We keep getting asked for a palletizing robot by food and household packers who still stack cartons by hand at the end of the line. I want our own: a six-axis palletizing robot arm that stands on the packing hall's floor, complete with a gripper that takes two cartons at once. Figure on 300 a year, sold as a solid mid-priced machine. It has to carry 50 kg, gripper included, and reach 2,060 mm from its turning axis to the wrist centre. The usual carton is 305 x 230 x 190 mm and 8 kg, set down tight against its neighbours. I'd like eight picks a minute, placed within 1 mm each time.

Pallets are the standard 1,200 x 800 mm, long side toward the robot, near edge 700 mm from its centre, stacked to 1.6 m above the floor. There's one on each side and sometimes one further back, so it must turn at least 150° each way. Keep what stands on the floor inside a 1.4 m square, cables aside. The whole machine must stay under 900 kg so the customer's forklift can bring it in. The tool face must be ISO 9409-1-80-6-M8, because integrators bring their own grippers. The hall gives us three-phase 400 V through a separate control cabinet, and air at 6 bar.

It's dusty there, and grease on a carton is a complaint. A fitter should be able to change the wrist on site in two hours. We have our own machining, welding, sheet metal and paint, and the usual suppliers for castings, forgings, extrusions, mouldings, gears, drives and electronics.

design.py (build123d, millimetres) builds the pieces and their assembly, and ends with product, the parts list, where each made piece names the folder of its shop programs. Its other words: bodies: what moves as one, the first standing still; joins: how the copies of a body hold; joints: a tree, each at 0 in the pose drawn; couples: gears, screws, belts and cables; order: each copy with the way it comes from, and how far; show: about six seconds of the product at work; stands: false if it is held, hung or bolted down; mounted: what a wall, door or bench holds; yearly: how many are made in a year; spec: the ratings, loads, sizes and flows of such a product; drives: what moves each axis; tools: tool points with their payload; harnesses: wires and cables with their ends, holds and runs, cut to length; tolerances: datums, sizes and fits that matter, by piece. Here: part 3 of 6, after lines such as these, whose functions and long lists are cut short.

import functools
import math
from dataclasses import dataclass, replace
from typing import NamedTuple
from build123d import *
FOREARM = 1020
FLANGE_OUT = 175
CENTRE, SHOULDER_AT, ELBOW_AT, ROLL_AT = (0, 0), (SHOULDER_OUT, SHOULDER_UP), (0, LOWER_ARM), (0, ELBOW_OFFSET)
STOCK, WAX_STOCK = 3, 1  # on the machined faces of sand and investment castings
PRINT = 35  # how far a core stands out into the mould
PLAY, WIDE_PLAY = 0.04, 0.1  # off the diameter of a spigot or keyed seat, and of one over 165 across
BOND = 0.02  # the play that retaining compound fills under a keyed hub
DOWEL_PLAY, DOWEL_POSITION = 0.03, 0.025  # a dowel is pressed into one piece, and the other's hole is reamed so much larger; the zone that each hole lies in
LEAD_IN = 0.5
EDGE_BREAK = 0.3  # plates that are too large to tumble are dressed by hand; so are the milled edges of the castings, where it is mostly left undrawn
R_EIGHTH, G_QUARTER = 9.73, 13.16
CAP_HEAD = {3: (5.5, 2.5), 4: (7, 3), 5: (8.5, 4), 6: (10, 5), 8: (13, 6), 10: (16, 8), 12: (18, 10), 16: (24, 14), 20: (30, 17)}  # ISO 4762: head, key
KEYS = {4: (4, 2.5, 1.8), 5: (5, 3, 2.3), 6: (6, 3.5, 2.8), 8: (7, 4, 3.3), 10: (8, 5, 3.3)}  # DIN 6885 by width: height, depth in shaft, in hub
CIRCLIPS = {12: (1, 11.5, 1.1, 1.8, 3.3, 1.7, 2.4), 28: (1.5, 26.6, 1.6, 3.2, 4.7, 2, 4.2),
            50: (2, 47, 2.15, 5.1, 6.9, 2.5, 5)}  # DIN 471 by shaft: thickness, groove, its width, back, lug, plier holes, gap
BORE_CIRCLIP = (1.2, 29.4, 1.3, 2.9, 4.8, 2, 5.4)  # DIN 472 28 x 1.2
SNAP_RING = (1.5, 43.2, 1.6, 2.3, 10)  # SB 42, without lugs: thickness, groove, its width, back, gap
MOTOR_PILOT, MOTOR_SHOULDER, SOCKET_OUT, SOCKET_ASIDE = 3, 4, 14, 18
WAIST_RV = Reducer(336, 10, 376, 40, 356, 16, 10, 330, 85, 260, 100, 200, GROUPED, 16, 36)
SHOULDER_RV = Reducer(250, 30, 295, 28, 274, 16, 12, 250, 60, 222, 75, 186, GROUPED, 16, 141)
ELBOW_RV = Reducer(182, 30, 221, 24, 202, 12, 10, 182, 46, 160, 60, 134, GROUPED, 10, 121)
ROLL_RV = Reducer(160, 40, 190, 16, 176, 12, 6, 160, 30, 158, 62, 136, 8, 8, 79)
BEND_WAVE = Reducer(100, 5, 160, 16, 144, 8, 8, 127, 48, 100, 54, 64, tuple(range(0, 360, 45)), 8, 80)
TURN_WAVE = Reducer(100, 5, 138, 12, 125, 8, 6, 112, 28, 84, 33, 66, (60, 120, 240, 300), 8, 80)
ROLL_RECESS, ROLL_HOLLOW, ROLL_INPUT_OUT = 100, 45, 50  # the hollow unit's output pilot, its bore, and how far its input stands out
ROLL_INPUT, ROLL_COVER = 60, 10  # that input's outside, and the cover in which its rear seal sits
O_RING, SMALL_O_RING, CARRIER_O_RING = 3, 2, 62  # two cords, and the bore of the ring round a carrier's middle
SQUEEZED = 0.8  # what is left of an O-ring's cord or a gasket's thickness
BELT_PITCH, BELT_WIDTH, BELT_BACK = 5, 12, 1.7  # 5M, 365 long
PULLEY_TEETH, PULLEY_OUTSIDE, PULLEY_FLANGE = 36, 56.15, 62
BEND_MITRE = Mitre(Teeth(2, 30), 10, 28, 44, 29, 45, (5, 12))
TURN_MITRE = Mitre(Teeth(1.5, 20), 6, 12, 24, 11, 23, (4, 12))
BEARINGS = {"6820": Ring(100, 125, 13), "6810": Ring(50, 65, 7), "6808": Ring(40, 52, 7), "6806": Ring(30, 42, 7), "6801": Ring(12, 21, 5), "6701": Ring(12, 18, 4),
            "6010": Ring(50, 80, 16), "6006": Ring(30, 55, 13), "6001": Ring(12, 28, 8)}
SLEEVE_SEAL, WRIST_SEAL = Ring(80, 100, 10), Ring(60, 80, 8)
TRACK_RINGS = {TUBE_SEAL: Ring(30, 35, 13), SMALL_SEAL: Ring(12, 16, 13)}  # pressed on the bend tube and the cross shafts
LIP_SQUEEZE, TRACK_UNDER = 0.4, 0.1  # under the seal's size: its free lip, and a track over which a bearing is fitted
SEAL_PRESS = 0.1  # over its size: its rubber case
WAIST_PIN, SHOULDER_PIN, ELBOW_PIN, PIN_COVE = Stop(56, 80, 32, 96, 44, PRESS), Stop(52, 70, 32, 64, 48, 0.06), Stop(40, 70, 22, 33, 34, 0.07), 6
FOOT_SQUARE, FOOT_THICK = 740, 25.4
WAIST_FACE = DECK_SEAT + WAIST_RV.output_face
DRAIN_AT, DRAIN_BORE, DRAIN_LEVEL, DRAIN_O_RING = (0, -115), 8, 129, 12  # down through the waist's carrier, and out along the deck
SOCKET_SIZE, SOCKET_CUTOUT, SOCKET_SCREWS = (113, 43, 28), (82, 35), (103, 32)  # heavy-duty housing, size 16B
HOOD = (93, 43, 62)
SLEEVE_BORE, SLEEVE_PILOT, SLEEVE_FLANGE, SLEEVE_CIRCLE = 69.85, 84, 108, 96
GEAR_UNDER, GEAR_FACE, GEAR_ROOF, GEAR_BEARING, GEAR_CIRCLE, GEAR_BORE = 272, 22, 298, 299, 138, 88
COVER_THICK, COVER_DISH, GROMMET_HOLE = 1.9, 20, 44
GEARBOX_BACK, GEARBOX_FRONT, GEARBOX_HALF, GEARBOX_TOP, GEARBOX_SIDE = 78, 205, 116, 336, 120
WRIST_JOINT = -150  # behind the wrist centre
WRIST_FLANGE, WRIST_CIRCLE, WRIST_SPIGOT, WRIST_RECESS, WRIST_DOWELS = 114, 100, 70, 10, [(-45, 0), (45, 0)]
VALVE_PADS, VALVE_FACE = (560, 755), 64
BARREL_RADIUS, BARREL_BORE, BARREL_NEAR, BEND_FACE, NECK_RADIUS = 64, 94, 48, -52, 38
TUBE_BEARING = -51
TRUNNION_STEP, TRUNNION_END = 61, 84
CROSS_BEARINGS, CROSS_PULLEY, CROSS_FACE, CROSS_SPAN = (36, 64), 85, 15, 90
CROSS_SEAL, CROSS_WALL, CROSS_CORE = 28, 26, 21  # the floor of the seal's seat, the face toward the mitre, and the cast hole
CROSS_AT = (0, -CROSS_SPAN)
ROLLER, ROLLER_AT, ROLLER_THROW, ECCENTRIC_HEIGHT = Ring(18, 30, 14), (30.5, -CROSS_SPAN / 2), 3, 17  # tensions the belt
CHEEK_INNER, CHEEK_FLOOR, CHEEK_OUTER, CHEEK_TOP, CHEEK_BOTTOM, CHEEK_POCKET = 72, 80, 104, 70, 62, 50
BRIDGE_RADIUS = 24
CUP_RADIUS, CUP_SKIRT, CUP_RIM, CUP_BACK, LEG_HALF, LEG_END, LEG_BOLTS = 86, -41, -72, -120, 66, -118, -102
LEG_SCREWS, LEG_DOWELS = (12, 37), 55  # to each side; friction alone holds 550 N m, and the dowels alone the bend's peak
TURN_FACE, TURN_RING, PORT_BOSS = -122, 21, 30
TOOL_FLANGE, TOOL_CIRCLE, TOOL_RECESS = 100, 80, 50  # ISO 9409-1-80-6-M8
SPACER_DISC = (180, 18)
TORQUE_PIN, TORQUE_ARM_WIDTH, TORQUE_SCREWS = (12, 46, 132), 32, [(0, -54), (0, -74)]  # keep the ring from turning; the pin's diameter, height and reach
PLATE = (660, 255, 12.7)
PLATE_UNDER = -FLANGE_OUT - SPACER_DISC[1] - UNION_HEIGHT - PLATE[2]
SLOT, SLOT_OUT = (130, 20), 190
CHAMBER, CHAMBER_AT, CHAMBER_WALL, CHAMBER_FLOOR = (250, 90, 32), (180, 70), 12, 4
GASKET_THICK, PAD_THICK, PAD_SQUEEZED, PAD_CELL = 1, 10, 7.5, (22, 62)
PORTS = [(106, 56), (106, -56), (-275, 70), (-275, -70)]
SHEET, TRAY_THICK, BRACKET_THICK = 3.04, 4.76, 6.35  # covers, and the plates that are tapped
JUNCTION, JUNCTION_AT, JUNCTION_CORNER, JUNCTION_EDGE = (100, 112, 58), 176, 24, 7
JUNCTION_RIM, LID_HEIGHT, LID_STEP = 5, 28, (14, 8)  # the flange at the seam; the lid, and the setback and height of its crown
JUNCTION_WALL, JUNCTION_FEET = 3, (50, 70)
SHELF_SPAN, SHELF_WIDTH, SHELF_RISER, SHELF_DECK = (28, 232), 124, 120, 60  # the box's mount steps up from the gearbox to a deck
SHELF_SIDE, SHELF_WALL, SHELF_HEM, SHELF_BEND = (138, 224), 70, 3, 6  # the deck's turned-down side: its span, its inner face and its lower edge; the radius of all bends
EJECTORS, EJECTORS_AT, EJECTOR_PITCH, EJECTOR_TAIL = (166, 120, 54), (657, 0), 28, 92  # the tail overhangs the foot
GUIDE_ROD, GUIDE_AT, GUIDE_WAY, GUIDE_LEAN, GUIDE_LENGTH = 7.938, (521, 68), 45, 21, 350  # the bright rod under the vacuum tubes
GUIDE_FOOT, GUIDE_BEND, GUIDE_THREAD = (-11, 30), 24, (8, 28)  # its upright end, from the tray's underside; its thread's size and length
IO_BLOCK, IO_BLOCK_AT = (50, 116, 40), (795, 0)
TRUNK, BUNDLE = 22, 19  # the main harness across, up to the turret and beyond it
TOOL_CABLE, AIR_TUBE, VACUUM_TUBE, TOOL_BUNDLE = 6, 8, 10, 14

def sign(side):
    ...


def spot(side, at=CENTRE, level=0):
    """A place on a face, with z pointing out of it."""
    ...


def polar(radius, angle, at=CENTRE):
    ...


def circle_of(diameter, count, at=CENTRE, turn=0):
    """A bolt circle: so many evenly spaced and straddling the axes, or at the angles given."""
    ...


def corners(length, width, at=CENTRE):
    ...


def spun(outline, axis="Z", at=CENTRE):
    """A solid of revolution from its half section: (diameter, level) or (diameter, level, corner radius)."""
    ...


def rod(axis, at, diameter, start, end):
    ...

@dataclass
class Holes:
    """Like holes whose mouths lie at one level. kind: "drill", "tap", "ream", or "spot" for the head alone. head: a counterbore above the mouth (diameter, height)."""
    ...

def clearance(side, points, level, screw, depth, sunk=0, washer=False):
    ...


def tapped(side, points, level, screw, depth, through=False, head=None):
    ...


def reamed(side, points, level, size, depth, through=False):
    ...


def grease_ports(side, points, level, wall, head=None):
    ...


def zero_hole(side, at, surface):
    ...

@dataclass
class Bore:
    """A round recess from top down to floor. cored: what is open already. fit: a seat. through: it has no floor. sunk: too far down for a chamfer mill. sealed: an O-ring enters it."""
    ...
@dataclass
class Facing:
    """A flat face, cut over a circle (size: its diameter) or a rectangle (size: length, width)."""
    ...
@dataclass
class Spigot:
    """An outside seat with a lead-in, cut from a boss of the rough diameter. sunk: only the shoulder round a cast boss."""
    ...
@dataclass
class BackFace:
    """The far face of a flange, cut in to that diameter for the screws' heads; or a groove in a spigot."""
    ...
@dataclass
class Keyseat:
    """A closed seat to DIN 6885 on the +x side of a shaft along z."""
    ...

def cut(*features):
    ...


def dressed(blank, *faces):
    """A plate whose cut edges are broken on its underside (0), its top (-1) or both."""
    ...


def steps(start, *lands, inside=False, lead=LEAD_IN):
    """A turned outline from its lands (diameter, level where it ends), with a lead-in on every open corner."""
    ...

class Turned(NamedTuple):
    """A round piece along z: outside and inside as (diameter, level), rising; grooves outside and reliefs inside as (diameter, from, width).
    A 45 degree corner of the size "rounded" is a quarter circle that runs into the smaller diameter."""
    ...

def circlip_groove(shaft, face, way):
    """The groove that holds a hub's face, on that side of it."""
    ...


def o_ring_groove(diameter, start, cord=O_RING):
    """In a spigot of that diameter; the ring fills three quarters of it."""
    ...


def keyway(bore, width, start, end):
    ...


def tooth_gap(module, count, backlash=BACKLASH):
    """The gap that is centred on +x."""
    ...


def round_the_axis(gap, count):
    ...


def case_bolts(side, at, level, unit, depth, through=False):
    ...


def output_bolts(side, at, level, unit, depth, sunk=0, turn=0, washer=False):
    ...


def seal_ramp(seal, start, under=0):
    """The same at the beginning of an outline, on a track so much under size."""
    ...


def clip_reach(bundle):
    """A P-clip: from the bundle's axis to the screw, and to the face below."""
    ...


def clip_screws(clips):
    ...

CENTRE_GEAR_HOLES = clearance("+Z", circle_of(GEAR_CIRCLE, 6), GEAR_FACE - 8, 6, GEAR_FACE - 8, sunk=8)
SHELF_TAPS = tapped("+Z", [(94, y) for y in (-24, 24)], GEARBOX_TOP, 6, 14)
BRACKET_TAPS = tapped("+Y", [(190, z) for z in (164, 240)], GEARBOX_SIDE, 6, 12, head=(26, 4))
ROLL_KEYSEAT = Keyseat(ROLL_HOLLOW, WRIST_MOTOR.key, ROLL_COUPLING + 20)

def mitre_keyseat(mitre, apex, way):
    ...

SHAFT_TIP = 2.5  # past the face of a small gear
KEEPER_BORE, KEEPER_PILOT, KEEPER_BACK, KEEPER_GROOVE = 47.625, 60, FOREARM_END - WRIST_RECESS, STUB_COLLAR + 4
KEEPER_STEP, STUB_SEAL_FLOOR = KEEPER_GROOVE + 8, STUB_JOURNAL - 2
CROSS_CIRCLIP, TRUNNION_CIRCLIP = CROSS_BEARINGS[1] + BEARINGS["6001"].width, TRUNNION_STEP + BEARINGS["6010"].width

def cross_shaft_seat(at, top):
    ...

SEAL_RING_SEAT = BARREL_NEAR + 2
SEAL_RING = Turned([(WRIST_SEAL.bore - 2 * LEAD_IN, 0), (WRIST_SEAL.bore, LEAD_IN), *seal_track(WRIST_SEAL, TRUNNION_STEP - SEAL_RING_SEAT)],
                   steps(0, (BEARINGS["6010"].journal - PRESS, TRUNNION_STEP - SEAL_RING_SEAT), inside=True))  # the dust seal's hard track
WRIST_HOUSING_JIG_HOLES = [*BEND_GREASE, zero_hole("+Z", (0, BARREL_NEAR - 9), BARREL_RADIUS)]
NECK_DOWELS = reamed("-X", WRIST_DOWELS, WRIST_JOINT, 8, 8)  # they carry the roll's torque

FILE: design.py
WRIST_HOUSING_CUTS = [
    Facing("-Y", CENTRE, BEND_WAVE.flange + 6, BEND_FACE, cored=80, stock=WAX_STOCK),
    Bore("-Y", CENTRE, BEND_WAVE.spigot, BEND_FACE, BEND_FACE + BEND_WAVE.spigot_length + 1, cored=BARREL_BORE, fit=True), case_bolts("-Y", CENTRE, BEND_FACE, BEND_WAVE, 14, through=True),
    Facing("+Y", CENTRE, 64, TRUNNION_END, stock=WAX_STOCK), Spigot("+Y", CENTRE, BEARINGS["6010"].journal, TRUNNION_END, SEAL_RING_SEAT, 66),
    *cross_shaft_seat(CENTRE, TRUNNION_END),
    BackFace("+Y", CENTRE, CIRCLIPS[50][1], TRUNNION_CIRCLIP + CIRCLIPS[50][2], CIRCLIPS[50][2], BEARINGS["6010"].bore + 1),
    Facing("-X", CENTRE, 84, WRIST_JOINT - 5, stock=WAX_STOCK), Spigot("-X", CENTRE, WRIST_SPIGOT - PLAY, WRIST_JOINT - 5, WRIST_JOINT, WRIST_FLANGE + 4),
    Bore("-X", CENTRE, KEEPER_PILOT, WRIST_JOINT - 5, KEEPER_STEP - FOREARM + 2, cored=56, fit=True, sealed=True),
    Bore("-X", CENTRE, BEARINGS["6006"].seat, TUBE_BEARING - 18, TUBE_BEARING, cored=48, fit=True, sunk=True),
    tapped("-X", circle_of(WRIST_CIRCLE, 8), WRIST_JOINT, 6, 14, through=True), NECK_DOWELS]


def wrist_housing_skin():
    face, joint, barrel, neck = BEND_FACE - WAX_STOCK, WRIST_JOINT - WAX_STOCK, 2 * BARREL_RADIUS, 2 * NECK_RADIUS
    seal, seat, spigot = (d + 2 * WAX_STOCK for d in (WRIST_SEAL.bore, BEARINGS["6010"].bore, WRIST_SPIGOT))
    with BuildPart(mode=Mode.PRIVATE) as skin:
        add(spun([(0, face), (BEND_WAVE.flange, face), (BEND_WAVE.flange, BEND_FACE + 13, 2), (barrel, BEND_FACE + 13, 2), (barrel, BARREL_NEAR, 3), (seal, BARREL_NEAR),
                  (seal, SEAL_RING_SEAT + WAX_STOCK), (seat, SEAL_RING_SEAT + WAX_STOCK), (seat, TRUNNION_END + WAX_STOCK), (0, TRUNNION_END + WAX_STOCK)], "Y"))
        add(spun([(0, joint - 5), (spigot, joint - 5), (spigot, joint), (WRIST_FLANGE, joint), (WRIST_FLANGE, WRIST_JOINT + 14, 1), (84, WRIST_JOINT + 14, 2),
                  (neck - 2, -90, 40), (neck - 2, -20), (0, -20)], "X"))
    return skin.part


def wrist_housing_rooms():
    """What the die's three slides leave, each with its way out."""
    seat = TUBE_BEARING - 15
    return {"-Y": spun([(0, BEND_FACE - PRINT), (BARREL_BORE, BEND_FACE - PRINT), (BARREL_BORE, CROSS_BEARINGS[0] - 2, 4), (34, CROSS_BEARINGS[0] - 2, 2),
                        (32, CROSS_WALL), (0, CROSS_WALL)], "Y"),
            "+Y": rod("Y", CENTRE, CROSS_CORE, CROSS_WALL, TRUNNION_END + PRINT),
            "-X": spun([(0, WRIST_JOINT - PRINT), (58, WRIST_JOINT - PRINT), (58, seat - 2), (48, seat + 6), (48, -25), (0, -25)], "X")}


def make_wrist_housing():
    with BuildPart() as housing:
        add(wrist_housing_skin())
        add(list(wrist_housing_rooms().values()), mode=Mode.SUBTRACT)
        cut(*WRIST_HOUSING_CUTS, *WRIST_HOUSING_JIG_HOLES)
    return housing.part


def make_seal_ring():
    with BuildPart() as ring:
        add(SEAL_RING.solid())
    return ring.part


CHEEK_SCREW_POINTS = circle_of(2 * CHEEK_TOP - 16, (0, 60, 120, 180)) + circle_of(2 * CHEEK_BOTTOM - 13, (180, 240, 300, 0), CROSS_AT)
LEG_POINTS = [(side * x, LEG_BOLTS) for side in (-1, 1) for x in LEG_SCREWS]
CHEEK_DOWELS = reamed("-Y", [(side * LEG_DOWELS, LEG_BOLTS) for side in (-1, 1)], CUP_RIM, 10, 12)
ROLLER_TAP = tapped("+Y", [(ROLLER_AT[0], ROLLER_AT[1] - ROLLER_THROW)], CHEEK_FLOOR, 6, 15)
TURN_GREASE = [grease_ports(side, [CROSS_AT], sign(side) * PORT_BOSS, 12) for side in ("+X", "-X")]  # fill and drain
WRIST_BODY_JIG_HOLES = [*TURN_GREASE, zero_hole("+X", (BARREL_NEAR + 13, 0), BARREL_RADIUS + 4),  # beside the housing's hole when the wrist is straight
                        zero_hole("-X", (0, TURN_FACE + 9), -TURN_WAVE.flange / 2 - 1)]
WRIST_BODY_CUTS = [
    Facing("+Y", (0, -41), (150, 232), CHEEK_OUTER, stock=WAX_STOCK),
    Bore("+Y", CENTRE, BEARINGS["6010"].seat, CHEEK_FLOOR, BARREL_NEAR + 4, cored=76, fit=True, through=True), *cross_shaft_seat(CROSS_AT, CHEEK_FLOOR),
    tapped("+Y", CHEEK_SCREW_POINTS, CHEEK_OUTER, 4, 10), ROLLER_TAP,
    Facing("-Y", (0, LEG_BOLTS), (2 * LEG_HALF + 12, 44), CUP_RIM, stock=WAX_STOCK), tapped("-Y", LEG_POINTS, CUP_RIM, 10, 23), CHEEK_DOWELS,
    Bore("-Z", CENTRE, TURN_WAVE.flange + 4, TURN_FACE - WAX_STOCK, TURN_FACE, cored=88),
    Bore("-Z", CENTRE, TURN_WAVE.spigot, TURN_FACE, TURN_FACE + TURN_WAVE.spigot_length + 0.5, cored=88, fit=True), case_bolts("-Z", CENTRE, TURN_FACE, TURN_WAVE, 15)]


def cheek_outline(level, less=0):
    """The oval of the near cheek: two circles and their tangents."""
    slope = math.degrees(math.asin((CHEEK_TOP - CHEEK_BOTTOM) / CROSS_SPAN))
    with BuildSketch(Plane.XZ.offset(-level), mode=Mode.PRIVATE) as oval:
        with BuildLine():
            top = CenterArc(CENTRE, CHEEK_TOP - less, -slope, 180 + 2 * slope)
            bottom = CenterArc(CROSS_AT, CHEEK_BOTTOM - less, 180 + slope, 180 - 2 * slope)
            Line(top @ 1, bottom @ 0)
            Line(bottom @ 1, top @ 0)
        make_face()
    return oval.sketch


def wrist_body_skin():
    with BuildPart(mode=Mode.PRIVATE) as skin:
        extrude(cheek_outline(CHEEK_INNER), CHEEK_OUTER + WAX_STOCK - CHEEK_INNER, dir=(0, 1, 0))
        fillet(skin.faces().sort_by(Axis.Y)[0].edges(), 6)
        add(spun([(0, BARREL_NEAR + 4), (2 * BARREL_RADIUS + 6, BARREL_NEAR + 4, 3), (2 * CHEEK_TOP - 1, CHEEK_FLOOR - 1), (0, CHEEK_FLOOR - 1)], "Y"))
        with BuildSketch(Plane.XZ.offset(30)), Locations(CROSS_AT):  # the bridge round the lower cross shaft
            Circle(BRIDGE_RADIUS)
            Rectangle(2 * BRIDGE_RADIUS, BRIDGE_RADIUS + 2, align=(Align.CENTER, Align.MAX))
        extrude(amount=-30 - CHEEK_INNER - 1)
        add(spun([(0, TURN_FACE - WAX_STOCK), (TURN_WAVE.flange + 2, TURN_FACE - WAX_STOCK), (TURN_WAVE.flange + 2, TURN_FACE + TURN_RING, 4), (0, TURN_FACE + TURN_RING)]))
        with BuildSketch(Plane.YZ), Locations(CROSS_AT):  # the grease ports' bosses stand on the ring
            Circle(BRIDGE_RADIUS / 2)
            Rectangle(BRIDGE_RADIUS, BRIDGE_RADIUS, align=(Align.CENTER, Align.MAX))
        extrude(amount=PORT_BOSS, both=True)
        with BuildSketch(Plane.XZ.offset(WAX_STOCK - CUP_RIM)), Locations((0, (LEG_END - CUP_RADIUS - 2) / 2)):  # the far cheek's seat
            RectangleRounded(2 * LEG_HALF, -LEG_END - CUP_RADIUS - 2, 6)
        extrude(amount=-45)
    return skin.part


def wrist_body_rooms():
    """What the die's two slides leave."""
    with BuildPart(mode=Mode.PRIVATE) as belt:
        with BuildSketch(Plane.XZ.offset(-CHEEK_FLOOR)), Locations((0, CROSS_AT[1] / 2)):
            SlotCenterToCenter(CROSS_SPAN, 2 * CHEEK_POCKET, rotation=90)
        extrude(amount=CHEEK_FLOOR - CHEEK_OUTER - PRINT)
        add([rod("Y", CENTRE, BEARINGS["6010"].outside - 2 * WAX_STOCK, BARREL_NEAR + 4, CHEEK_FLOOR), rod("Y", CROSS_AT, CROSS_CORE, CROSS_WALL, CHEEK_FLOOR)])
    with BuildPart(mode=Mode.PRIVATE) as mitres:
        with BuildSketch(Plane.XZ.offset(20)), Locations(CROSS_AT):
            Circle(19)
            Rectangle(38, 50, align=(Align.CENTER, Align.MAX))
        extrude(amount=-20 - CROSS_WALL)
        add(rod("Z", CENTRE, 92, TURN_FACE + 7, TURN_FACE - 2 * PRINT))
    return {"+Y": belt.part, "-Z": mitres.part}


def make_wrist_body():
    with BuildPart() as body:
        add(wrist_body_skin())
        add(list(wrist_body_rooms().values()), mode=Mode.SUBTRACT)
        cut(*WRIST_BODY_CUTS, *WRIST_BODY_JIG_HOLES)
    return body.part


CUP_SEAT = BEND_FACE - BEND_WAVE.output_face
CUP_BOLTS = output_bolts("-Y", CENTRE, CUP_BACK + 2, BEND_WAVE, CUP_SEAT - CUP_BACK, sunk=3, washer=True)
CUP_LEG_BOLTS = clearance("-Y", LEG_POINTS, CUP_RIM - 33, 10, 33, sunk=CUP_RIM - CUP_BACK - 32, washer=True)
CUP_DOWELS, TORQUE_TAPS = reamed("+Y", CHEEK_DOWELS.points, CUP_RIM, 10 + DOWEL_PLAY, 13), tapped("-Y", TORQUE_SCREWS, CUP_BACK, 6, 12)
WRIST_CHEEK_CUTS = [Facing("+Y", CENTRE, 2 * CUP_RADIUS + 8, CUP_SKIRT, cored=150, stock=WAX_STOCK), Spigot("+Y", CENTRE, 2 * CUP_RADIUS + 1, CUP_RIM + 2 * WAX_STOCK, CUP_RIM, 276, sunk=True),
                    Bore("+Y", CENTRE, BEND_WAVE.output, CUP_SEAT + 3, CUP_SEAT, fit=True),
                    CUP_DOWELS, CUP_BOLTS, CUP_LEG_BOLTS, TORQUE_TAPS]


def wrist_cheek_skin():
    with BuildPart(mode=Mode.PRIVATE) as skin:
        with BuildSketch(Plane.XZ.offset(-CUP_BACK)) as plan:
            Circle(CUP_RADIUS)
            Polygon((4 - CUP_RADIUS, -15), (-LEG_HALF, LEG_END), (LEG_HALF, LEG_END), (CUP_RADIUS - 4, -15), align=None)
            fillet(plan.vertices().filter_by_position(Axis.Y, LEG_END - 1, -15), 14)
        extrude(amount=CUP_BACK - CUP_RIM - WAX_STOCK)
        fillet(skin.faces().sort_by(Axis.Y)[0].edges(), 8)
        add(rod("Y", CENTRE, 2 * CUP_RADIUS - 1, CUP_RIM, CUP_SKIRT + WAX_STOCK))  # a skirt over the reducer
    return skin.part


def wrist_cheek_rooms():
    inside = BEND_WAVE.flange + 3
    return {"+Y": spun([(0, CUP_SEAT + 3), (inside, CUP_SEAT + 3, 8), (inside, CUP_SKIRT + PRINT), (0, CUP_SKIRT + PRINT)], "Y")}


def make_wrist_cheek():
    with BuildPart() as cheek:
        add(wrist_cheek_skin())
        add(list(wrist_cheek_rooms().values()), mode=Mode.SUBTRACT)
        cut(*WRIST_CHEEK_CUTS)
    return cheek.part


COVER_SEAT = CHEEK_OUTER + SQUEEZED * GASKET_THICK
WRIST_COVER_HOLES = clearance("+Y", CHEEK_SCREW_POINTS, COVER_SEAT + SHEET, 4, SHEET + GASKET_THICK)


def make_wrist_gasket():
    with BuildPart() as gasket:
        extrude(cheek_outline(CHEEK_OUTER, less=1), GASKET_THICK, dir=(0, 1, 0))
        with BuildSketch(Plane.XZ.offset(-CHEEK_OUTER)), Locations((0, CROSS_AT[1] / 2)):
            SlotCenterToCenter(CROSS_SPAN, 2 * CHEEK_POCKET, rotation=90)
        extrude(amount=-GASKET_THICK, mode=Mode.SUBTRACT)
        cut(WRIST_COVER_HOLES)
    return gasket.part


def make_wrist_cover():
    with BuildPart() as cover:
        extrude(cheek_outline(COVER_SEAT, less=0.5), SHEET, dir=(0, 1, 0))
        cut(WRIST_COVER_HOLES)
    return cover.part


# ======== Tool flange and gripper: for the flange and its spacer, z points out of the flange, from its face
FLANGE_BACK = -TURN_FACE + TURN_WAVE.output_face - FLANGE_OUT
TOOL_POINTS, TOOL_DOWEL = circle_of(TOOL_CIRCLE, 6), [(TOOL_CIRCLE / 2, 0)]
FLANGE = Turned(steps(FLANGE_BACK - 3, (TOOL_FLANGE, 0), lead=1), steps(FLANGE_BACK - 3, (TURN_WAVE.output, FLANGE_BACK), (30, -6), (TOOL_RECESS, 0), inside=True))
FLANGE_BOLTS = output_bolts("+Z", CENTRE, -9, TURN_WAVE, -9 - FLANGE_BACK, sunk=9)
FLANGE_DOWEL = reamed("+Z", TOOL_DOWEL, 0, 8, 10)
FLANGE_CUTS = [FLANGE_BOLTS, tapped("+Z", TOOL_POINTS, 0, 8, 14), FLANGE_DOWEL]
FLANGE_JIG_HOLES = [zero_hole("-X", (0, FLANGE_BACK / 2), -TOOL_FLANGE / 2)]


def make_tool_flange():
    with BuildPart() as flange:
        add(FLANGE.solid())
        cut(*FLANGE_CUTS, *FLANGE_JIG_HOLES)
    return flange.part


SPACER_BORE = 38.1
SPACER = Turned(steps(-5, (TOOL_RECESS - PLAY, 0), SPACER_DISC, (TOOL_RECESS - PLAY, SPACER_DISC[1] + 5)), steps(-5, (SPACER_BORE, SPACER_DISC[1] + 5), inside=True))
SPACER_DOWEL = reamed("-Z", TOOL_DOWEL, 0, 8 + DOWEL_PLAY, 11)
SPACER_CUTS = [clearance("-Z", TOOL_POINTS, 0, 8, SPACER_DISC[1]), SPACER_DOWEL]


def make_gripper_spacer():
    with BuildPart() as spacer:
        add(SPACER.solid())
        cut(*SPACER_CUTS)
    return spacer.part


TORQUE_ARM_HOLES = clearance("-Y", TORQUE_SCREWS, CUP_BACK - BRACKET_THICK, 6, BRACKET_THICK)


def make_torque_arm():
    """A fork on the far cheek, in which the union's pin floats."""
    pin, top = PLATE_UNDER + PLATE[2] + TORQUE_PIN[1], TORQUE_SCREWS[0][1] + 11
    with BuildPart() as arm:
        with BuildSketch(Plane.XZ.offset(-CUP_BACK)) as fork:
            with Locations((0, top)):
                Rectangle(TORQUE_ARM_WIDTH, top - pin + 10, align=(Align.CENTER, Align.MAX))
            with Locations((0, pin - 10)):
                SlotCenterToCenter(28, TORQUE_PIN[0] + 0.4, rotation=90, mode=Mode.SUBTRACT)
            ends = fork.vertices().group_by(Axis.Y)
            fillet(ends[0] + ends[-1], 3)
        extrude(amount=BRACKET_THICK)
        cut(TORQUE_ARM_HOLES)
    return arm.part


CHAMBER_PLACES = corners(2 * CHAMBER_AT[0], 2 * CHAMBER_AT[1])
CHAMBER_SCREW_POINTS = [(x, y * (CHAMBER[1] - CHAMBER_WALL) / 2) for x in (-110, 0, 110) for y in (-1, 1)]
CHAMBER_POCKET = (CHAMBER[0] - 2 * CHAMBER_WALL, CHAMBER[1] - 2 * CHAMBER_WALL, 12)
SUCTION_POINTS = [(x, y) for x in range(-96, 97, 32) for y in (-18, 18)]
CHAMBER_HOLES = clearance("-Z", CHAMBER_SCREW_POINTS, 4.5, 4, CHAMBER[2] - 4.5, sunk=4.5)
CHAMBER_CUTS = [Holes("+Z", SUCTION_POINTS, CHAMBER_FLOOR, 3, CHAMBER_FLOOR), CHAMBER_HOLES]
PLATE_BOLTS = clearance("-Z", TOOL_POINTS, 0, 8, PLATE[2])
PLATE_CHAMBER_TAPS = tapped("-Z", [(x + u, y + v) for x, y in CHAMBER_PLACES for u, v in CHAMBER_SCREW_POINTS], 0, 4, 8)
PLATE_PORTS = tapped("+Z", PORTS, PLATE[2], G_QUARTER, PLATE[2], through=True)
PLATE_CUTS = [clearance("+Z", TOOL_POINTS, PLATE[2], 8, PLATE[2]), PLATE_CHAMBER_TAPS, PLATE_PORTS]


def gripper_plate_blank():
    with BuildPart(mode=Mode.PRIVATE) as plate:
        with BuildSketch():
            RectangleRounded(*PLATE[:2], 25)
            Circle(TOOL_RECESS / 2, mode=Mode.SUBTRACT)
            with Locations((-SLOT_OUT, 0), (SLOT_OUT, 0)):
                RectangleRounded(*SLOT, 7, mode=Mode.SUBTRACT)
        extrude(amount=PLATE[2])
    return plate.part


def make_gripper_plate():
    with BuildPart() as plate:
        add(dressed(gripper_plate_blank(), 0, -1))
        cut(*PLATE_CUTS)
    return plate.part


def make_vacuum_chamber():
    with BuildPart() as chamber:
        Box(*CHAMBER, align=(Align.CENTER, Align.CENTER, Align.MIN))
        with BuildSketch(Plane.XY.offset(CHAMBER_FLOOR)):
            RectangleRounded(*CHAMBER_POCKET)
        extrude(amount=CHAMBER[2], mode=Mode.SUBTRACT)
        cut(*CHAMBER_CUTS)
    return chamber.part


def make_chamber_gasket():
    with BuildPart() as gasket:
        with BuildSketch():
            Rectangle(*CHAMBER[:2])
            RectangleRounded(*CHAMBER_POCKET, mode=Mode.SUBTRACT)
            with Locations(CHAMBER_SCREW_POINTS):
                Circle(CHAMBER_HOLES.size / 2, mode=Mode.SUBTRACT)
        extrude(amount=GASKET_THICK)
    return gasket.part


def make_foam_pad():
    """Two pads of seven cells hold a carton with 700 N at 0.4 bar of vacuum."""
    with BuildPart() as foam:
        with BuildSketch():
            RectangleRounded(*CHAMBER[:2], 5)
            with Locations([(x, 0) for x, y in SUCTION_POINTS if y > 0]):
                RectangleRounded(*PAD_CELL, 10, mode=Mode.SUBTRACT)
        extrude(amount=PAD_THICK)
    return foam.part


# ======== Brackets and junction box
ELBOW_CLIP, ELBOW_CLIP_SKEW = (56, -28), 30  # it points forward, where the lower arm draws the harness as the elbow folds back
ELBOW_CLIP_TAP = tapped("+Z", [polar(clip_reach(BUNDLE)[0], ELBOW_CLIP_SKEW, ELBOW_CLIP)], TRAY_THICK, 6, TRAY_THICK, through=True)
SHELF_HOLES = clearance("+Z", SHELF_TAPS.points, TRAY_THICK, 6, TRAY_THICK)
JUNCTION_FOOT_HOLES = clearance("+Z", corners(*JUNCTION_FEET), JUNCTION_WALL, 4, JUNCTION_WALL)
SHELF_BOX_TAPS = tapped("+Z", [(JUNCTION_AT + x, y) for x, y in JUNCTION_FOOT_HOLES.points], SHELF_DECK, 4, TRAY_THICK, through=True)
JUNCTION_FLANGE = [size + 2 * JUNCTION_RIM for size in JUNCTION[:2]]
LID_POINTS = corners(*(size - 12 for size in JUNCTION_FLANGE))
LID_HOLES = clearance("+Z", LID_POINTS, JUNCTION_WALL, 4, JUNCTION_WALL)
JUNCTION_DRAFT, JUNCTION_COVE, SOCKET_HOLE, SPRUE_HOLE = 1.5, 2, 16.5, 10  # the last clears the box's sprue mark
JUNCTION_SOCKETS = [Rot(0, 0, way) * Pos(JUNCTION[0] / 2, 18, JUNCTION[2]) * Rot(0, 90 + JUNCTION_DRAFT, 0) * Pos(JUNCTION[2] / 2, 0, 0) for way in (180, 0)]


def make_box_shelf():
    (back, front), thick, root = SHELF_SPAN, TRAY_THICK, SHELF_WIDTH / 2
    under, ahead, outside = SHELF_DECK - thick, SHELF_RISER + thick, SHELF_WALL + thick
    with BuildPart() as shelf:
        with BuildSketch(Plane.XZ) as step:
            Polygon((back, 0), (ahead, 0), (ahead, under), (front, under), (front, SHELF_DECK), (SHELF_RISER, SHELF_DECK), (SHELF_RISER, thick), (back, thick), align=None)
            for x, z, more in ((ahead, 0, thick), (ahead, under, 0), (SHELF_RISER, SHELF_DECK, thick), (SHELF_RISER, thick, 0)):
                fillet(step.vertices().sort_by_distance((x, z, 0))[0], SHELF_BEND + more)
        extrude(amount=root, both=True)
        ends = shelf.edges().filter_by(Axis.Z).group_by(Axis.X)
        fillet(ends[0] + ends[-1], SHELF_BEND)
        with BuildSketch(Plane.YZ.offset(SHELF_SIDE[0])) as side:
            Polygon((root, under), (SHELF_WALL, under), (SHELF_WALL, SHELF_HEM), (outside, SHELF_HEM), (outside, SHELF_DECK), (root, SHELF_DECK), align=None)
            for y, z, more in ((outside, SHELF_DECK, thick), (SHELF_WALL, under, 0)):
                fillet(side.vertices().sort_by_distance((y, z, 0))[0], SHELF_BEND + more)
        extrude(amount=SHELF_SIDE[1] - SHELF_SIDE[0])
        add(rod("Z", (JUNCTION_AT, 0), SPRUE_HOLE, under, SHELF_DECK), mode=Mode.SUBTRACT)
        cut(SHELF_HOLES, SHELF_BOX_TAPS, ELBOW_CLIP_TAP)
    return shelf.part


def junction_hood(height, crowned, less):
    """The outside of one half of the junction box, from the seam up; or, less its wall, the room in it."""
    with BuildPart(mode=Mode.PRIVATE) as hood:
        with BuildSketch():
            RectangleRounded(JUNCTION[0] - 2 * less, JUNCTION[1] - 2 * less, JUNCTION_CORNER - less)
        extrude(amount=height - less, taper=JUNCTION_DRAFT)
        fillet(hood.faces().sort_by(Axis.Z)[-1].edges(), JUNCTION_EDGE - less)
        if crowned:
            inset = LID_STEP[0] + less
            with BuildSketch(Plane.XY.offset(height - less)):
                RectangleRounded(JUNCTION[0] - 2 * inset, JUNCTION[1] - 2 * inset, JUNCTION_CORNER - inset)
            extrude(amount=LID_STEP[1], taper=JUNCTION_DRAFT)
            fillet(hood.faces().sort_by(Axis.Z)[-1].edges(), JUNCTION_COVE + JUNCTION_WALL - less)
            fillet(hood.faces().filter_by(Plane.XY).sort_by(Axis.Z)[1].inner_wires()[0].edges(), JUNCTION_COVE + less)
    return hood.part


def junction_half(height, crowned=False):
    with BuildPart(mode=Mode.PRIVATE) as half:
        with BuildSketch():
            RectangleRounded(*JUNCTION_FLANGE, 6)
        extrude(amount=JUNCTION_WALL, taper=JUNCTION_DRAFT)
        add(junction_hood(height, crowned, 0))
        fillet(half.faces().filter_by(Plane.XY).filter_by_position(Axis.Z, 1, JUNCTION_WALL + 1)[0].inner_wires()[0].edges(), JUNCTION_COVE)
        add(junction_hood(height, crowned, JUNCTION_WALL), mode=Mode.SUBTRACT)
    return half.part


def junction_moulding():
    seam, under = JUNCTION[2], JUNCTION[2] - JUNCTION_WALL
    with BuildPart(mode=Mode.PRIVATE) as box:
        add(spot("-Z", CENTRE, seam) * junction_half(seam))
        add([spun([(0, seam - 11), (9, seam - 11), (9.4, under, 1), (11.6, under), (11.6, under + 1), (0, under + 1)], "Z", at) for at in LID_POINTS])
        add([rod("Z", at, 5, seam - 9, seam) for at in LID_POINTS], mode=Mode.SUBTRACT)  # for M4 heat-set inserts
    return box.part


def make_junction_box():
    with BuildPart() as box:
        add(junction_moulding())
        add([place * rod("Z", CENTRE, SOCKET_HOLE, -JUNCTION_WALL - 1, 1) for place in JUNCTION_SOCKETS], mode=Mode.SUBTRACT)
        cut(JUNCTION_FOOT_HOLES)
    return box.part


def make_junction_lid():
    with BuildPart() as lid:
        add(junction_half(LID_HEIGHT, crowned=True))
        cut(LID_HOLES)
    return lid.part


BRACKET_FACE = GEARBOX_SIDE + BRACKET_THICK
BRACKET_OUTLINE = [(118, 80), (205, 80), (205, 305), (40, 305), (40, 272), (140, 272)]
REGULATOR_AT = (158, 195)
# Place, way to the screw, and what it holds. The second aims bus and hose slantwise toward the forearm, as their loop hangs
BRACKET_CLIPS, HOSE_SPACER = [((130, 90), 25, TOOL_CABLE), ((194, 108), 245, TOOL_BUNDLE)], 18
BRACKET_CLIP_TAP = tapped("+Y", clip_screws(BRACKET_CLIPS), BRACKET_FACE, 6, BRACKET_THICK, through=True)
BRACKET_HOLES = clearance("+Y", BRACKET_TAPS.points, BRACKET_FACE, 6, BRACKET_THICK)
REGULATOR_TAPS = tapped("+Y", [(REGULATOR_AT[0], REGULATOR_AT[1] + z) for z in (-18, 18)], BRACKET_FACE, 4, BRACKET_THICK, through=True)


def regulator_bracket_blank():
    with BuildPart(mode=Mode.PRIVATE) as bracket:
        with BuildSketch(Plane.XZ.offset(-BRACKET_FACE)) as flat:
            Polygon(*BRACKET_OUTLINE, align=None)
            fillet(flat.vertices(), 6)
        extrude(amount=BRACKET_THICK)
        cut(BRACKET_HOLES)
    return bracket.part


def make_regulator_bracket():
    with BuildPart() as bracket:
        add(regulator_bracket_blank())
        cut(REGULATOR_TAPS, BRACKET_CLIP_TAP)
    return bracket.part


TRAY_SPAN, TRAY_FAR, TRAY_NEAR, TRAY_SKIRT, TRAY_BEND = (512, 828), -62, 116, 26, 6
TRAY_HOLES = clearance("+Z", [(x, 0) for x in VALVE_PADS], TRAY_THICK, 8, TRAY_THICK)
GUIDE_HOLE = clearance("+Z", [GUIDE_AT], TRAY_THICK, GUIDE_THREAD[0], TRAY_THICK)
EJECTOR_FEET = corners(EJECTORS[0] - 14, EJECTORS[1] - 12)
IO_FEET = [(0, -48), (0, 48)]
TRAY_TAPS = tapped("+Z", [(u + x, v + y) for (u, v), feet in ((EJECTORS_AT, EJECTOR_FEET), (IO_BLOCK_AT, IO_FEET)) for x, y in feet], TRAY_THICK, 4, TRAY_THICK, through=True)
# Hose and bus come in along the roll's axis, close beside the forearm, so that their loop winds either way; they rise through a window
TRAY_CLIPS, TRAY_WINDOW, TRAY_WINDOW_AT = [((524, 73), 90, TOOL_BUNDLE), ((715, 76), 90, TOOL_CABLE)], (90, 26), (610, 75)
TRAY_CLIP_TAPS = tapped("+Z", clip_screws(TRAY_CLIPS), TRAY_THICK, 6, TRAY_THICK, through=True)


def make_valve_tray():
    with BuildPart() as tray:
        with BuildSketch(Plane.YZ.offset(TRAY_SPAN[0])) as angle:
            Polygon((TRAY_FAR, 0), (TRAY_NEAR, 0), (TRAY_NEAR, -TRAY_SKIRT), (TRAY_NEAR + TRAY_THICK, -TRAY_SKIRT), (TRAY_NEAR + TRAY_THICK, TRAY_THICK), (TRAY_FAR, TRAY_THICK), align=None)
            fillet(angle.vertices().sort_by_distance((TRAY_NEAR + TRAY_THICK, TRAY_THICK, 0))[0], TRAY_BEND + TRAY_THICK)
            fillet(angle.vertices().sort_by_distance((TRAY_NEAR, 0, 0))[0], TRAY_BEND)
        extrude(amount=TRAY_SPAN[1] - TRAY_SPAN[0])
        rim = [*tray.faces().filter_by(Axis.X), tray.faces().sort_by(Axis.Y)[0], tray.faces().sort_by(Axis.Z)[0]]
        chamfer([edge for face in rim for edge in face.edges() if edge.length > TRAY_BEND], EDGE_BREAK)
        with BuildSketch(), Locations(TRAY_WINDOW_AT):
            SlotOverall(*TRAY_WINDOW)
        extrude(amount=TRAY_THICK, mode=Mode.SUBTRACT)
        chamfer([edge for face in tray.faces() for window in face.inner_wires() for edge in window.edges()], EDGE_BREAK)
        cut(TRAY_HOLES, GUIDE_HOLE, TRAY_TAPS, TRAY_CLIP_TAPS)
    return tray.part


GUIDE_TIP = Pos(GUIDE_BEND, 0, GUIDE_FOOT[1]) * Rot(0, GUIDE_LEAN, 0) * Pos(-GUIDE_BEND, 0, GUIDE_LENGTH)


def make_tube_guide():
    """Carries the tubes out past the reach of the cartons' corners."""
    with BuildPart() as guide:
        with BuildLine(Plane.XZ) as path:
            foot = Line(*((0, z) for z in GUIDE_FOOT))
            knee = JernArc(foot @ 1, foot % 1, GUIDE_BEND, -GUIDE_LEAN)
            Line(knee @ 1, knee @ 1 + (knee % 1) * GUIDE_LENGTH)
        with BuildSketch(Plane.XY.offset(GUIDE_FOOT[0])):
            Circle(GUIDE_ROD / 2)
        sweep(path=path.line)
        chamfer(guide.faces().filter_by(GeomType.PLANE).edges(), LEAD_IN)
    return guide.part


# ======== Bought units
def motor_sockets(motor):
    """The mouths of the power socket and of the encoder socket."""
    out = motor.square / 2 + SOCKET_OUT
    return [spot("+X", (SOCKET_ASIDE, motor.cap_length + 24 - motor.length), out), spot("+X", (SOCKET_ASIDE, motor.cap_length / 2 - motor.length), motor.cap / 2 + SOCKET_OUT)]


def motor_bolts(motor):
    return clearance("-Z", circle_of(motor.circle, 4), -motor.flange, motor.bolt, motor.flange)


def motor_keyseat(motor):
    return Keyseat(motor.shaft, motor.key, (MOTOR_SHOULDER + motor.shaft_length) / 2)


def rotor_outline(motor, gap=0):
    journal, core, back = motor.shaft + 8 + gap / 10, 0.5 * motor.square + gap, motor.cap_length - motor.length
    return [(0, back - 10 - gap), (journal, back - 10 - gap), (journal, 0.7 * back - gap), (core, 0.7 * back - gap), (core, gap - 2 * motor.flange), (journal, gap - 2 * motor.flange),
            (journal, MOTOR_SHOULDER)]


def make_motor(motor):
    back = motor.cap_length - motor.length
    with BuildPart() as frame:
        with BuildSketch():
            RectangleRounded(motor.square, motor.square, 10)
        extrude(amount=-motor.flange)
        for start, end, less in ((-motor.flange, 0.2 * back, 0), (0.2 * back, 0.68 * back, 5), (0.68 * back, back, 0)):  # end shield, stator pack, brake
            with BuildSketch(Plane.XY.offset(start)) as outline:
                Rectangle(motor.square - less, motor.square - less)
                across = motor.circle - CAP_HEAD[motor.bolt][0] - 3 - less
                Rectangle(across, across, rotation=45, mode=Mode.INTERSECT)
                fillet(outline.vertices(), 8)
            extrude(amount=end - start)
        add(spun([(0, back), (motor.cap, back), (motor.cap - 4, -motor.length, 8), (0, -motor.length)]))
        for place, thread in zip(motor_sockets(motor), (motor.socket, 12)):
            add(place * spun([(0, -SOCKET_OUT - 14), (thread + 6, -SOCKET_OUT - 14), (thread + 6, -10), (thread, -10), (thread, 0), (0, 0)]))
        add(spun([(0, 0), (motor.pilot - PLAY, 0), (motor.pilot - PLAY, MOTOR_PILOT - LEAD_IN), (motor.pilot - 1, MOTOR_PILOT), (0, MOTOR_PILOT)]))
        add(spun([*rotor_outline(motor, gap=1), (0, MOTOR_SHOULDER)]), mode=Mode.SUBTRACT)
        cut(motor_bolts(motor))
    return frame.part


def rotor_tap(motor):
    return tapped("+Z", [CENTRE], motor.shaft_length, motor.end_screw, 20)


def make_rotor(motor):
    with BuildPart() as rotor:
        end = motor.shaft_length
        add(spun([*rotor_outline(motor), (motor.shaft - PLAY, MOTOR_SHOULDER), (motor.shaft - PLAY, end - 1), (motor.shaft - 2, end), (0, end)]))
        cut(motor_keyseat(motor), rotor_tap(motor))
    return rotor.part


def piloted(diameter):
    return diameter - (WIDE_PLAY if diameter > 165 else PLAY)


def case_holes(unit):
    return clearance("+Z", circle_of(unit.circle, unit.bolts), unit.flange_length, unit.bolt, unit.flange_length)


def output_taps(unit):
    return tapped("+Z", circle_of(unit.output_circle, unit.output_angles), unit.output_face, unit.output_bolt, 2 * unit.output_bolt)


def case_bore(unit):
    return min(unit.output, unit.spigot - 24)

def make_reducer_case(unit):
    bore, back = case_bore(unit) + 0.1, -unit.spigot_length
    mouth = [(ROLL_INPUT + 0.1, back), (ROLL_INPUT + 0.1, back + ROLL_COVER), (bore, back + ROLL_COVER)] if unit is ROLL_RV else [(bore, back)]
    with BuildPart() as case:
        add(Turned(steps(back, (piloted(unit.spigot), 0), (unit.flange, unit.flange_length), (unit.neck, unit.neck_end)), [*mouth, (bore, unit.neck_end)],
                   [o_ring_groove(unit.spigot, -7)] if unit in (WAIST_RV, SHOULDER_RV, ELBOW_RV) else []).solid())
        cut(case_holes(unit))
    return case.part


def output_blank(unit, inside):
    bore = case_bore(unit)
    lands = [(bore, unit.neck_end + 0.2)] * (bore < unit.output) + [(piloted(unit.output), unit.output_face)]
    return Turned(steps(inside[0][1], *lands), inside).solid()


def make_carrier(unit, sun, bore, gears):
    """A cycloidal reducer's carrier, with the three crank gears round its input; gears: the span of their teeth."""
    face, crank = gears[1] + 2, unit.output / 2 - sun / 2 - (28 if unit is WAIST_RV else 2)
    with BuildPart() as carrier:
        inside = [(SLEEVE_CIRCLE, face), (SLEEVE_CIRCLE, face + 14), (bore, face + 14)] if unit is WAIST_RV else [(bore, face)]
        add(output_blank(unit, [*inside, (bore, unit.output_face)]))
        for at in circle_of(sun + crank + 1, (90, 210, 330)):
            add([rod("Z", at, crank, *gears), rod("Z", at, 0.3 * crank, gears[0] - 2, face)])
        cut(output_taps(unit), *[SLEEVE_TAPS, *CARRIER_DRAIN] if unit is WAIST_RV else [BackFace("+Z", CENTRE, CARRIER_O_RING, unit.output_face, SQUEEZED * O_RING, CARRIER_O_RING + 8)])
    return carrier.part


SLEEVE_TAPS = tapped("+Z", circle_of(SLEEVE_CIRCLE, 4), WAIST_RV.output_face, 5, 12)
CARRIER_DRAIN = [Holes("+Z", [(0, -DRAIN_AT[1])], WAIST_RV.output_face, DRAIN_BORE + 1, WAIST_RV.output_face + 4),  # through the cycloidal stage
                 Holes("+Y", [(0, WAIST_RV.neck_end - 14)], WAIST_RV.output / 2, DRAIN_BORE, WAIST_RV.output / 2 + DRAIN_AT[1])]  # from under the lower main bearing
WAIST_SUN, SUN_FLANGE = 110, WAIST_FACE - GEAR_UNDER
SUN_TAPS = tapped("-Z", CENTRE_GEAR_HOLES.points, SUN_FLANGE, 6, 7, through=True)


def make_waist_input():
    with BuildPart() as sun:
        add(Turned(steps(SUN_FLANGE - 5, (GEAR_BORE - PLAY, SUN_FLANGE), (GEAR_CIRCLE + 16, SUN_FLANGE + 7), (WAIST_SUN, -4.2), (SLEEVE_CIRCLE - 0.1, 9)),
                   steps(SUN_FLANGE - 5, (SLEEVE_SEAL.bore + 2, 9), inside=True)).solid())
        cut(SUN_TAPS)
    return sun.part


def input_screw(motor):
    return clearance("+Z", [CENTRE], motor.shaft_length + 6, motor.end_screw, 5, sunk=20)


def make_input_gear(motor, length):
    """The reducer's sun, which sits on the motor's shaft; its teeth belong to the unit."""
    with BuildPart() as sun:
        add(Turned(steps(MOTOR_SHOULDER, (motor.shaft + 16, length))).solid())
        add([rod("Z", CENTRE, motor.shaft, 0, motor.shaft_length + 1), keyway(motor.shaft, motor.key[0], 0, motor.shaft_length + 1)], mode=Mode.SUBTRACT)
        cut(input_screw(motor))
    return sun.part


def wave_bore(unit):
    return round(0.7 * case_bore(unit))


def make_wave_output(unit):
    """A strain wave reducer's flexspline and output flange."""
    deep = unit.output_face - 19
    with BuildPart() as output:
        add(output_blank(unit, [(wave_bore(unit), -3), (wave_bore(unit), deep), (0, deep), (0, unit.output_face)]))
        cut(output_taps(unit))
    return output.part


def make_roll_output():
    bore, face = ROLL_INPUT + 0.1, ROLL_RV.output_face
    with BuildPart() as output:
        add(output_blank(ROLL_RV, [(bore, ROLL_COVER + 0.2 - ROLL_RV.spigot_length), (bore, face - 5), (ROLL_RECESS, face - 5), (ROLL_RECESS, face)]))
        add(rod("Z", CENTRE, ROLL_INPUT + 20.1, -10.2, 20.2), mode=Mode.SUBTRACT)
        cut(output_taps(ROLL_RV))
    return output.part


def make_roll_input():
    """The hollow eccentric shaft, which runs right through the unit."""
    end = ROLL_RV.output_face - 6
    with BuildPart() as shaft:
        add(Turned(steps(-ROLL_INPUT_OUT, (ROLL_INPUT, -10), (ROLL_INPUT + 20, 20), (ROLL_INPUT, end)), steps(-ROLL_INPUT_OUT, (ROLL_HOLLOW, end), inside=True)).solid())
        add(keyway(ROLL_HOLLOW, ROLL_KEYSEAT.key[0], -ROLL_INPUT_OUT, 40 - ROLL_INPUT_OUT), mode=Mode.SUBTRACT)
    return shaft.part


def make_shaft_generator(unit, mitre, apex):
    """A wave generator with its own input shaft, which carries a mitre gear."""
    with BuildPart() as generator:
        add(Turned(steps(apex + mitre.front - (4 if mitre is BEND_MITRE else SHAFT_TIP), (mitre.bore - BOND, apex + mitre.back), (mitre.bore + 6, -3),
                         (wave_bore(unit) - 0.1, unit.output_face - 19.2), lead=0.3), grooves=[circlip_groove(mitre.bore, apex + mitre.front, -1)]).solid())
        cut(mitre_keyseat(mitre, apex, 1))
    return generator.part


def make_mitre(mitre):
    """A straight mitre gear with the cones' apex at the origin."""
    module, count = mitre.teeth
    cone = mitre.teeth.pitch / math.sqrt(2)
    toe = (cone - mitre.face) / cone
    on_back_cone = lambda out, scale=1: (scale * math.sqrt(2) * (cone + out), scale * (cone - out) / math.sqrt(2))
    heel, recess = on_back_cone(-2.4 * module), on_back_cone(-2 * module, toe)
    with BuildPart() as gear:
        add(spun([(mitre.bore, mitre.front), (recess[0] - 1, mitre.front), recess, on_back_cone(module, toe), on_back_cone(module), heel, (mitre.hub, heel[1]),
                  (mitre.hub, mitre.back), (mitre.bore, mitre.back)]))
        back_cone = Plane((0, 0, mitre.teeth.pitch), (1, 0, -1), (1, 0, 1))
        outline = (back_cone.location * tooth_gap(module, count * math.sqrt(2), 0.15)).outer_wire()
        gap = Solid.make_loft([outline.scale(scale, about=(0, 0, 0)) for scale in (toe - 0.15, 1.03)], ruled=True)
        add(round_the_axis(gap, count), mode=Mode.SUBTRACT)
        add(keyway(mitre.bore, mitre.key[0], 0, mitre.back), mode=Mode.SUBTRACT)
    return gear.part


def make_pulley():
    """It has one flange; the two pulleys face opposite ways."""
    with BuildPart() as pulley:
        add(Turned(steps(0, (PULLEY_FLANGE, 1), (PULLEY_OUTSIDE, CROSS_FACE), lead=0.3), steps(0, (TURN_MITRE.bore, CROSS_FACE), inside=True, lead=0.3)).solid())
        with BuildSketch(Plane.XY.offset(1)), PolarLocations(PULLEY_OUTSIDE / 2 - 0.5, PULLEY_TEETH):
            Circle(BELT_PITCH / 3)
        extrude(amount=CROSS_FACE, mode=Mode.SUBTRACT)
        add(keyway(TURN_MITRE.bore, TURN_MITRE.key[0], 0, CROSS_FACE), mode=Mode.SUBTRACT)
    return pulley.part


def belt_outline(out):
    """The belt's way round both pulleys and behind the roller, so far out from the pulleys' tips."""
    radius, roller = PULLEY_OUTSIDE / 2 + out, ROLLER.outside / 2 + BELT_BACK - out
    wrap = math.degrees(math.atan2(-ROLLER_AT[1], ROLLER_AT[0]) - math.acos((radius + roller) / math.hypot(*ROLLER_AT)))
    with BuildSketch(mode=Mode.PRIVATE) as loop:
        with BuildLine():
            upper, lower = CenterArc(CENTRE, radius, -wrap, 180 + wrap), CenterArc(CROSS_AT, radius, 180, 180 + wrap)
            bight = CenterArc(ROLLER_AT, roller, 180 - wrap, 2 * wrap)
            Line(upper @ 1, lower @ 0)
            Line(lower @ 1, bight @ 1)
            Line(bight @ 0, upper @ 0)
        make_face()
    return loop.sketch


def make_belt():
    """Its teeth are left undrawn"""
    with BuildPart() as belt:
        extrude(belt_outline(BELT_BACK), BELT_WIDTH, dir=(0, 0, 1))
        extrude(belt_outline(0), BELT_WIDTH, dir=(0, 0, 1), mode=Mode.SUBTRACT)
    return belt.part


ECCENTRIC_HOLE = clearance("+Z", [(0, ROLLER_THROW)], ECCENTRIC_HEIGHT, 6, ECCENTRIC_HEIGHT)
ROLLER_LIFT = CROSS_PULLEY + (CROSS_FACE - ROLLER.width) / 2 - CHEEK_FLOOR


def make_eccentric():
    """The roller's hub: it is turned about its screw until the belt is taut, and the screw then clamps it."""
    with BuildPart() as hub:
        add(Turned(steps(0, (ROLLER.bore + 4, ROLLER_LIFT - 0.2), (ROLLER.bore - 0.1, ECCENTRIC_HEIGHT))).solid())
        cut(ECCENTRIC_HOLE)
    return hub.part


def make_bearing_ring(name, inner):
    bore, outside, width = BEARINGS[name]
    gap = 0 if inner else 0.05
    land, race = (bore + share * (outside - bore) + gap for share in (0.3, 0.48))
    balls = [(land + 6 * gap, 0), (land + 6 * gap, width / 4 - gap), (race, width / 4 - gap)]  # the row of balls goes with the inner ring
    balls += [(d, width - z) for d, z in reversed(balls)]
    with BuildPart() as ring:
        add((Turned(balls, steps(0, (bore, width), inside=True, lead=0.3)) if inner else Turned(steps(0, (outside, width), lead=0.3), balls)).solid())
    return ring.part


def make_lip_seal(size):
    """DIN 3760 type A; the open side looks along +z."""
    d, outside, w = size
    case, lip = outside - 0.275 * (outside - d), min(w, (outside - d) / 2)
    with BuildPart() as seal:
        add(spun([(outside - 0.14 * lip, 0), (outside + SEAL_PRESS, 0.1 * w), (outside + SEAL_PRESS, 0.9 * w), (outside - 0.14 * lip, w), (case, w), (case, 0.28 * w), (d + 0.6 * lip, 0.28 * w),
                  (d + 0.6 * lip, 0.95 * w), (d + 0.45 * lip, 0.95 * w), (d - LIP_SQUEEZE, 0.72 * w), (d + 0.42 * lip, 0.28 * w), (d + 0.42 * lip, 0)]))
    return seal.part


def make_track_ring(seal):
    bore, outside, width = TRACK_RINGS[seal]
    with BuildPart() as ring:
        add(Turned([*seal_ramp(seal, 0), (outside, width)], steps(0, (bore, width), inside=True, lead=0.3)).solid())
    return ring.part


def make_o_ring(bore, cord):
    with BuildPart() as ring:
        Torus((bore + cord) / 2, cord / 2)
    return ring.part


def make_key(width, length):
    with BuildPart(mode=Mode.PRIVATE) as key:
        with BuildSketch():
            SlotOverall(length, width)
        extrude(amount=KEYS[width][0])
    return key.part


def make_circlip(shaft):
    thick, groove, _, back, lug, hole, gap = CIRCLIPS[shaft]
    inner, across = groove / 2, gap / 2 + hole
    with BuildPart() as clip:
        with BuildSketch() as flat:
            with Locations((0, 0.2 * back)):
                Circle(inner + 0.8 * back)
            with Locations((-across, -0.6 * inner), (across, -0.6 * inner)):
                Rectangle(2 * hole, inner + lug, align=(Align.CENTER, Align.MAX))
            Circle(inner + lug, mode=Mode.INTERSECT)
            Circle(inner, mode=Mode.SUBTRACT)
            Rectangle(gap, inner + 2 * lug, align=(Align.CENTER, Align.MAX), mode=Mode.SUBTRACT)
            fillet(flat.vertices(), 0.15 * back)
            down = math.sqrt((inner + lug - hole) ** 2 - across ** 2)
            with Locations((-across, -down), (across, -down)):
                Circle(hole / 2, mode=Mode.SUBTRACT)
        extrude(amount=thick)
    return clip.part


def make_bore_circlip():
    thick, groove, _, back, lug, hole, gap = BORE_CIRCLIP
    outer, across = groove / 2, gap / 2 + hole
    turn = math.asin(across / (outer - lug + hole))
    with BuildPart() as clip:
        with BuildSketch() as flat:
            Circle(outer + back)
            with Locations((0, -0.2 * back)):
                Circle(outer - 0.8 * back, mode=Mode.SUBTRACT)
            with Locations(Rot(0, 0, math.degrees(turn))), Locations((-gap / 4, -outer)):
                Rectangle(2 * hole + gap / 2, 2 * lug)
            mirror(about=Plane.YZ)
            Circle(outer, mode=Mode.INTERSECT)
            Rectangle(gap, groove, align=(Align.CENTER, Align.MAX), mode=Mode.SUBTRACT)
            fillet(flat.vertices(), 0.2 * back)
            with Locations([(side * across, -across / math.tan(turn)) for side in (-1, 1)]):
                Circle(hole / 2, mode=Mode.SUBTRACT)
        extrude(amount=thick)
    return clip.part


def make_snap_ring():
    thick, groove, _, back, gap = SNAP_RING
    with BuildPart() as ring:
        with BuildSketch():
            Circle(groove / 2)
            Circle(groove / 2 - back, mode=Mode.SUBTRACT)
            Rectangle(gap, groove, align=(Align.CENTER, Align.MAX), mode=Mode.SUBTRACT)
        extrude(amount=thick)
    return ring.part


def make_cap_screw(size, length):
    head, key = CAP_HEAD[size]
    with BuildPart() as screw:
        add(spun([(0, -length), (0.9 * size, -length), (size, 0.05 * size - length), (size, 0), (head, 0), (head, 0.9 * size), (0.88 * head, size), (0, size)]))
        with BuildSketch(Plane.XY.offset(size)):
            RegularPolygon(key / 2, 6, major_radius=False)
        extrude(amount=-0.55 * size, mode=Mode.SUBTRACT)
    return screw.part


def make_ring(bore, outside, width):
    with BuildPart() as ring:
        with BuildSketch():
            Circle(outside / 2)
            Circle(bore / 2, mode=Mode.SUBTRACT)
        extrude(amount=width)
    return ring.part


def make_stop_sleeve(stop):
    return make_ring(stop.neck - 0.5, stop.sleeve, stop.free - PIN_COVE)


def make_pin(diameter, start, end):
    with BuildPart() as pin:
        add(Turned(steps(start, (diameter, end), lead=0.1 * diameter)).solid())
    return pin.part


def hexagon_body(flats, start, height, outline):
    with BuildPart() as body:
        with BuildSketch(Plane.XY.offset(start)):
            RegularPolygon(flats / 2, 6, major_radius=False)
            Circle(0.3 * flats, mode=Mode.SUBTRACT)
        extrude(amount=height)
        add(spun(outline))
    return body.part


def make_anchor():
    """Stud, washer and nut, as far as they stand out of the floor."""
    return hexagon_body(30, 3, 18, [(0, -FOOT_THICK), (20, -FOOT_THICK), (20, 0), (37, 0), (37, 3), (20, 3), (20, 30, 2), (0, 30)])


EARTH_PILLAR = 20


def make_earth_stud():
    with BuildPart() as pillar:
        add(hexagon_body(10, 0, EARTH_PILLAR, [(0, -10), (6, -10), (6, EARTH_PILLAR + 10), (0, EARTH_PILLAR + 10)]))
        with Locations((0, 0, EARTH_PILLAR + 1)):  # its nut with a captive toothed washer, over the ring terminal
            add(make_hexagon(10, 6, 5.7))
            add(rod("Z", CENTRE, 12, 0, 0.7))
    return pillar.part


def make_grease_nipple():
    return hexagon_body(11, 0, 4, [(0, -6), (R_EIGHTH, -6), (R_EIGHTH, 0), (8, 0), (8, 4), (5, 8), (6.5, 10.5), (3.5, 13), (0, 13)])


def make_grease_plug():
    """Its taper thread seals with its top just under the port's mouth."""
    with BuildPart() as plug:
        add(Turned(steps(-8.5, (R_EIGHTH, -0.5))).solid())
        with BuildSketch():
            RegularPolygon(2.5, 6, major_radius=False)
        extrude(amount=-4.5, mode=Mode.SUBTRACT)
    return plug.part


def make_push_fitting():
    return hexagon_body(17, 0, 5.5, [(7.5, -7), (G_QUARTER, -7), (G_QUARTER, 0), (16.8, 0), (16.8, 21), (14, 21), (14, 24), (10, 24), (10, 3), (7.5, 3)])


ELBOW_MOUTH = spot("+X", (0, 18), 10)


def make_elbow_fitting():
    with BuildPart() as fitting:
        add(hexagon_body(17, 0, 5.5, [(7.5, -7), (G_QUARTER, -7), (G_QUARTER, 0), (15, 0), (15, 25, 5), (0, 25), (0, 20), (7.5, 20)]))
        add(ELBOW_MOUTH * spun([(0, -6), (13, -6), (13, -2), (16.8, -2), (16.8, 15), (14, 15), (14, 18), (10, 18), (10, 0), (0, 0)]))
        add(ELBOW_MOUTH * rod("Z", CENTRE, 7, -10, 0), mode=Mode.SUBTRACT)
    return fitting.part


def make_bulkhead(out, behind, bore):
    """An M16 x 1.5 panel fitting, for a socket or a tube."""
    return hexagon_body(20, 0, 4, [(bore, -behind), (14, -behind), (14, -10), (16, -10), (16, 0), (15, 0), (15, out), (bore, out)])


def make_hexagon(flats, bore, height):
    with BuildPart() as nut:
        with BuildSketch():
            RegularPolygon(flats / 2, 6, major_radius=False)
            Circle(bore / 2, mode=Mode.SUBTRACT)
        extrude(amount=height)
    return nut.part


def make_buffer(diameter, height):
    with BuildPart() as buffer:
        add(spun([(0, -14), (8, -14), (8, 0), (diameter, 0), (diameter, height, 3), (0, height)]))
    return buffer.part


def make_clip(bundle):
    reach, high = clip_reach(bundle)
    with BuildPart() as clip:
        with BuildSketch(Plane.XZ):
            Rectangle(reach + 7, 2, align=(Align.MIN, Align.MIN))
            with Locations((0, high)):
                Circle(high - 0.1)
                Circle(bundle / 2, mode=Mode.SUBTRACT)
        extrude(amount=7.5, both=True)
        add(rod("Z", (reach, 0), 6.4, 0, 2), mode=Mode.SUBTRACT)
    return clip.part


def make_grommet():
    with BuildPart() as grommet:
        add(spun([(BUNDLE + 8, 4), (GROMMET_HOLE + 8, 4, 2), (GROMMET_HOLE + 8, 0), (GROMMET_HOLE, 0), (GROMMET_HOLE, -COVER_THICK), (GROMMET_HOLE + 12, -COVER_THICK),
                  (GROMMET_HOLE + 8, -10, 3), (BUNDLE + 6, -10), (BUNDLE, -7), (BUNDLE, 0)]))
    return grommet.part


def make_core_plug(diameter):
    with BuildPart() as plug:
        add(spun([(0, 2.5), (diameter + 9, 2.5, 2), (diameter + 9, 0), (diameter + 0.6, 0), (diameter + 0.6, -8), (diameter - 2, -10), (diameter - 5, -10), (diameter - 5, 0), (0, 0)]))
    return plug.part


SOCKET_HOLES = clearance("+Z", corners(*SOCKET_SCREWS), 4, 4, 4)
HOOD_GLAND = SOCKET_SIZE[2] + HOOD[2] + 26


def make_base_socket():
    with BuildPart() as socket:
        with BuildSketch():
            RectangleRounded(*SOCKET_SIZE[:2], 4)
        extrude(amount=4)
        with BuildSketch():
            RectangleRounded(*HOOD[:2], 5)
        extrude(amount=SOCKET_SIZE[2])
        with BuildSketch():  # the insert
            RectangleRounded(SOCKET_CUTOUT[0] - 2, SOCKET_CUTOUT[1] - 2, 3)
        extrude(amount=-8)
        with Locations([(x, y, SOCKET_SIZE[2]) for x, y in corners(50, HOOD[1] + 2)]):  # the locking levers
            Box(12, 2, 30)
        cut(SOCKET_HOLES)
    return socket.part
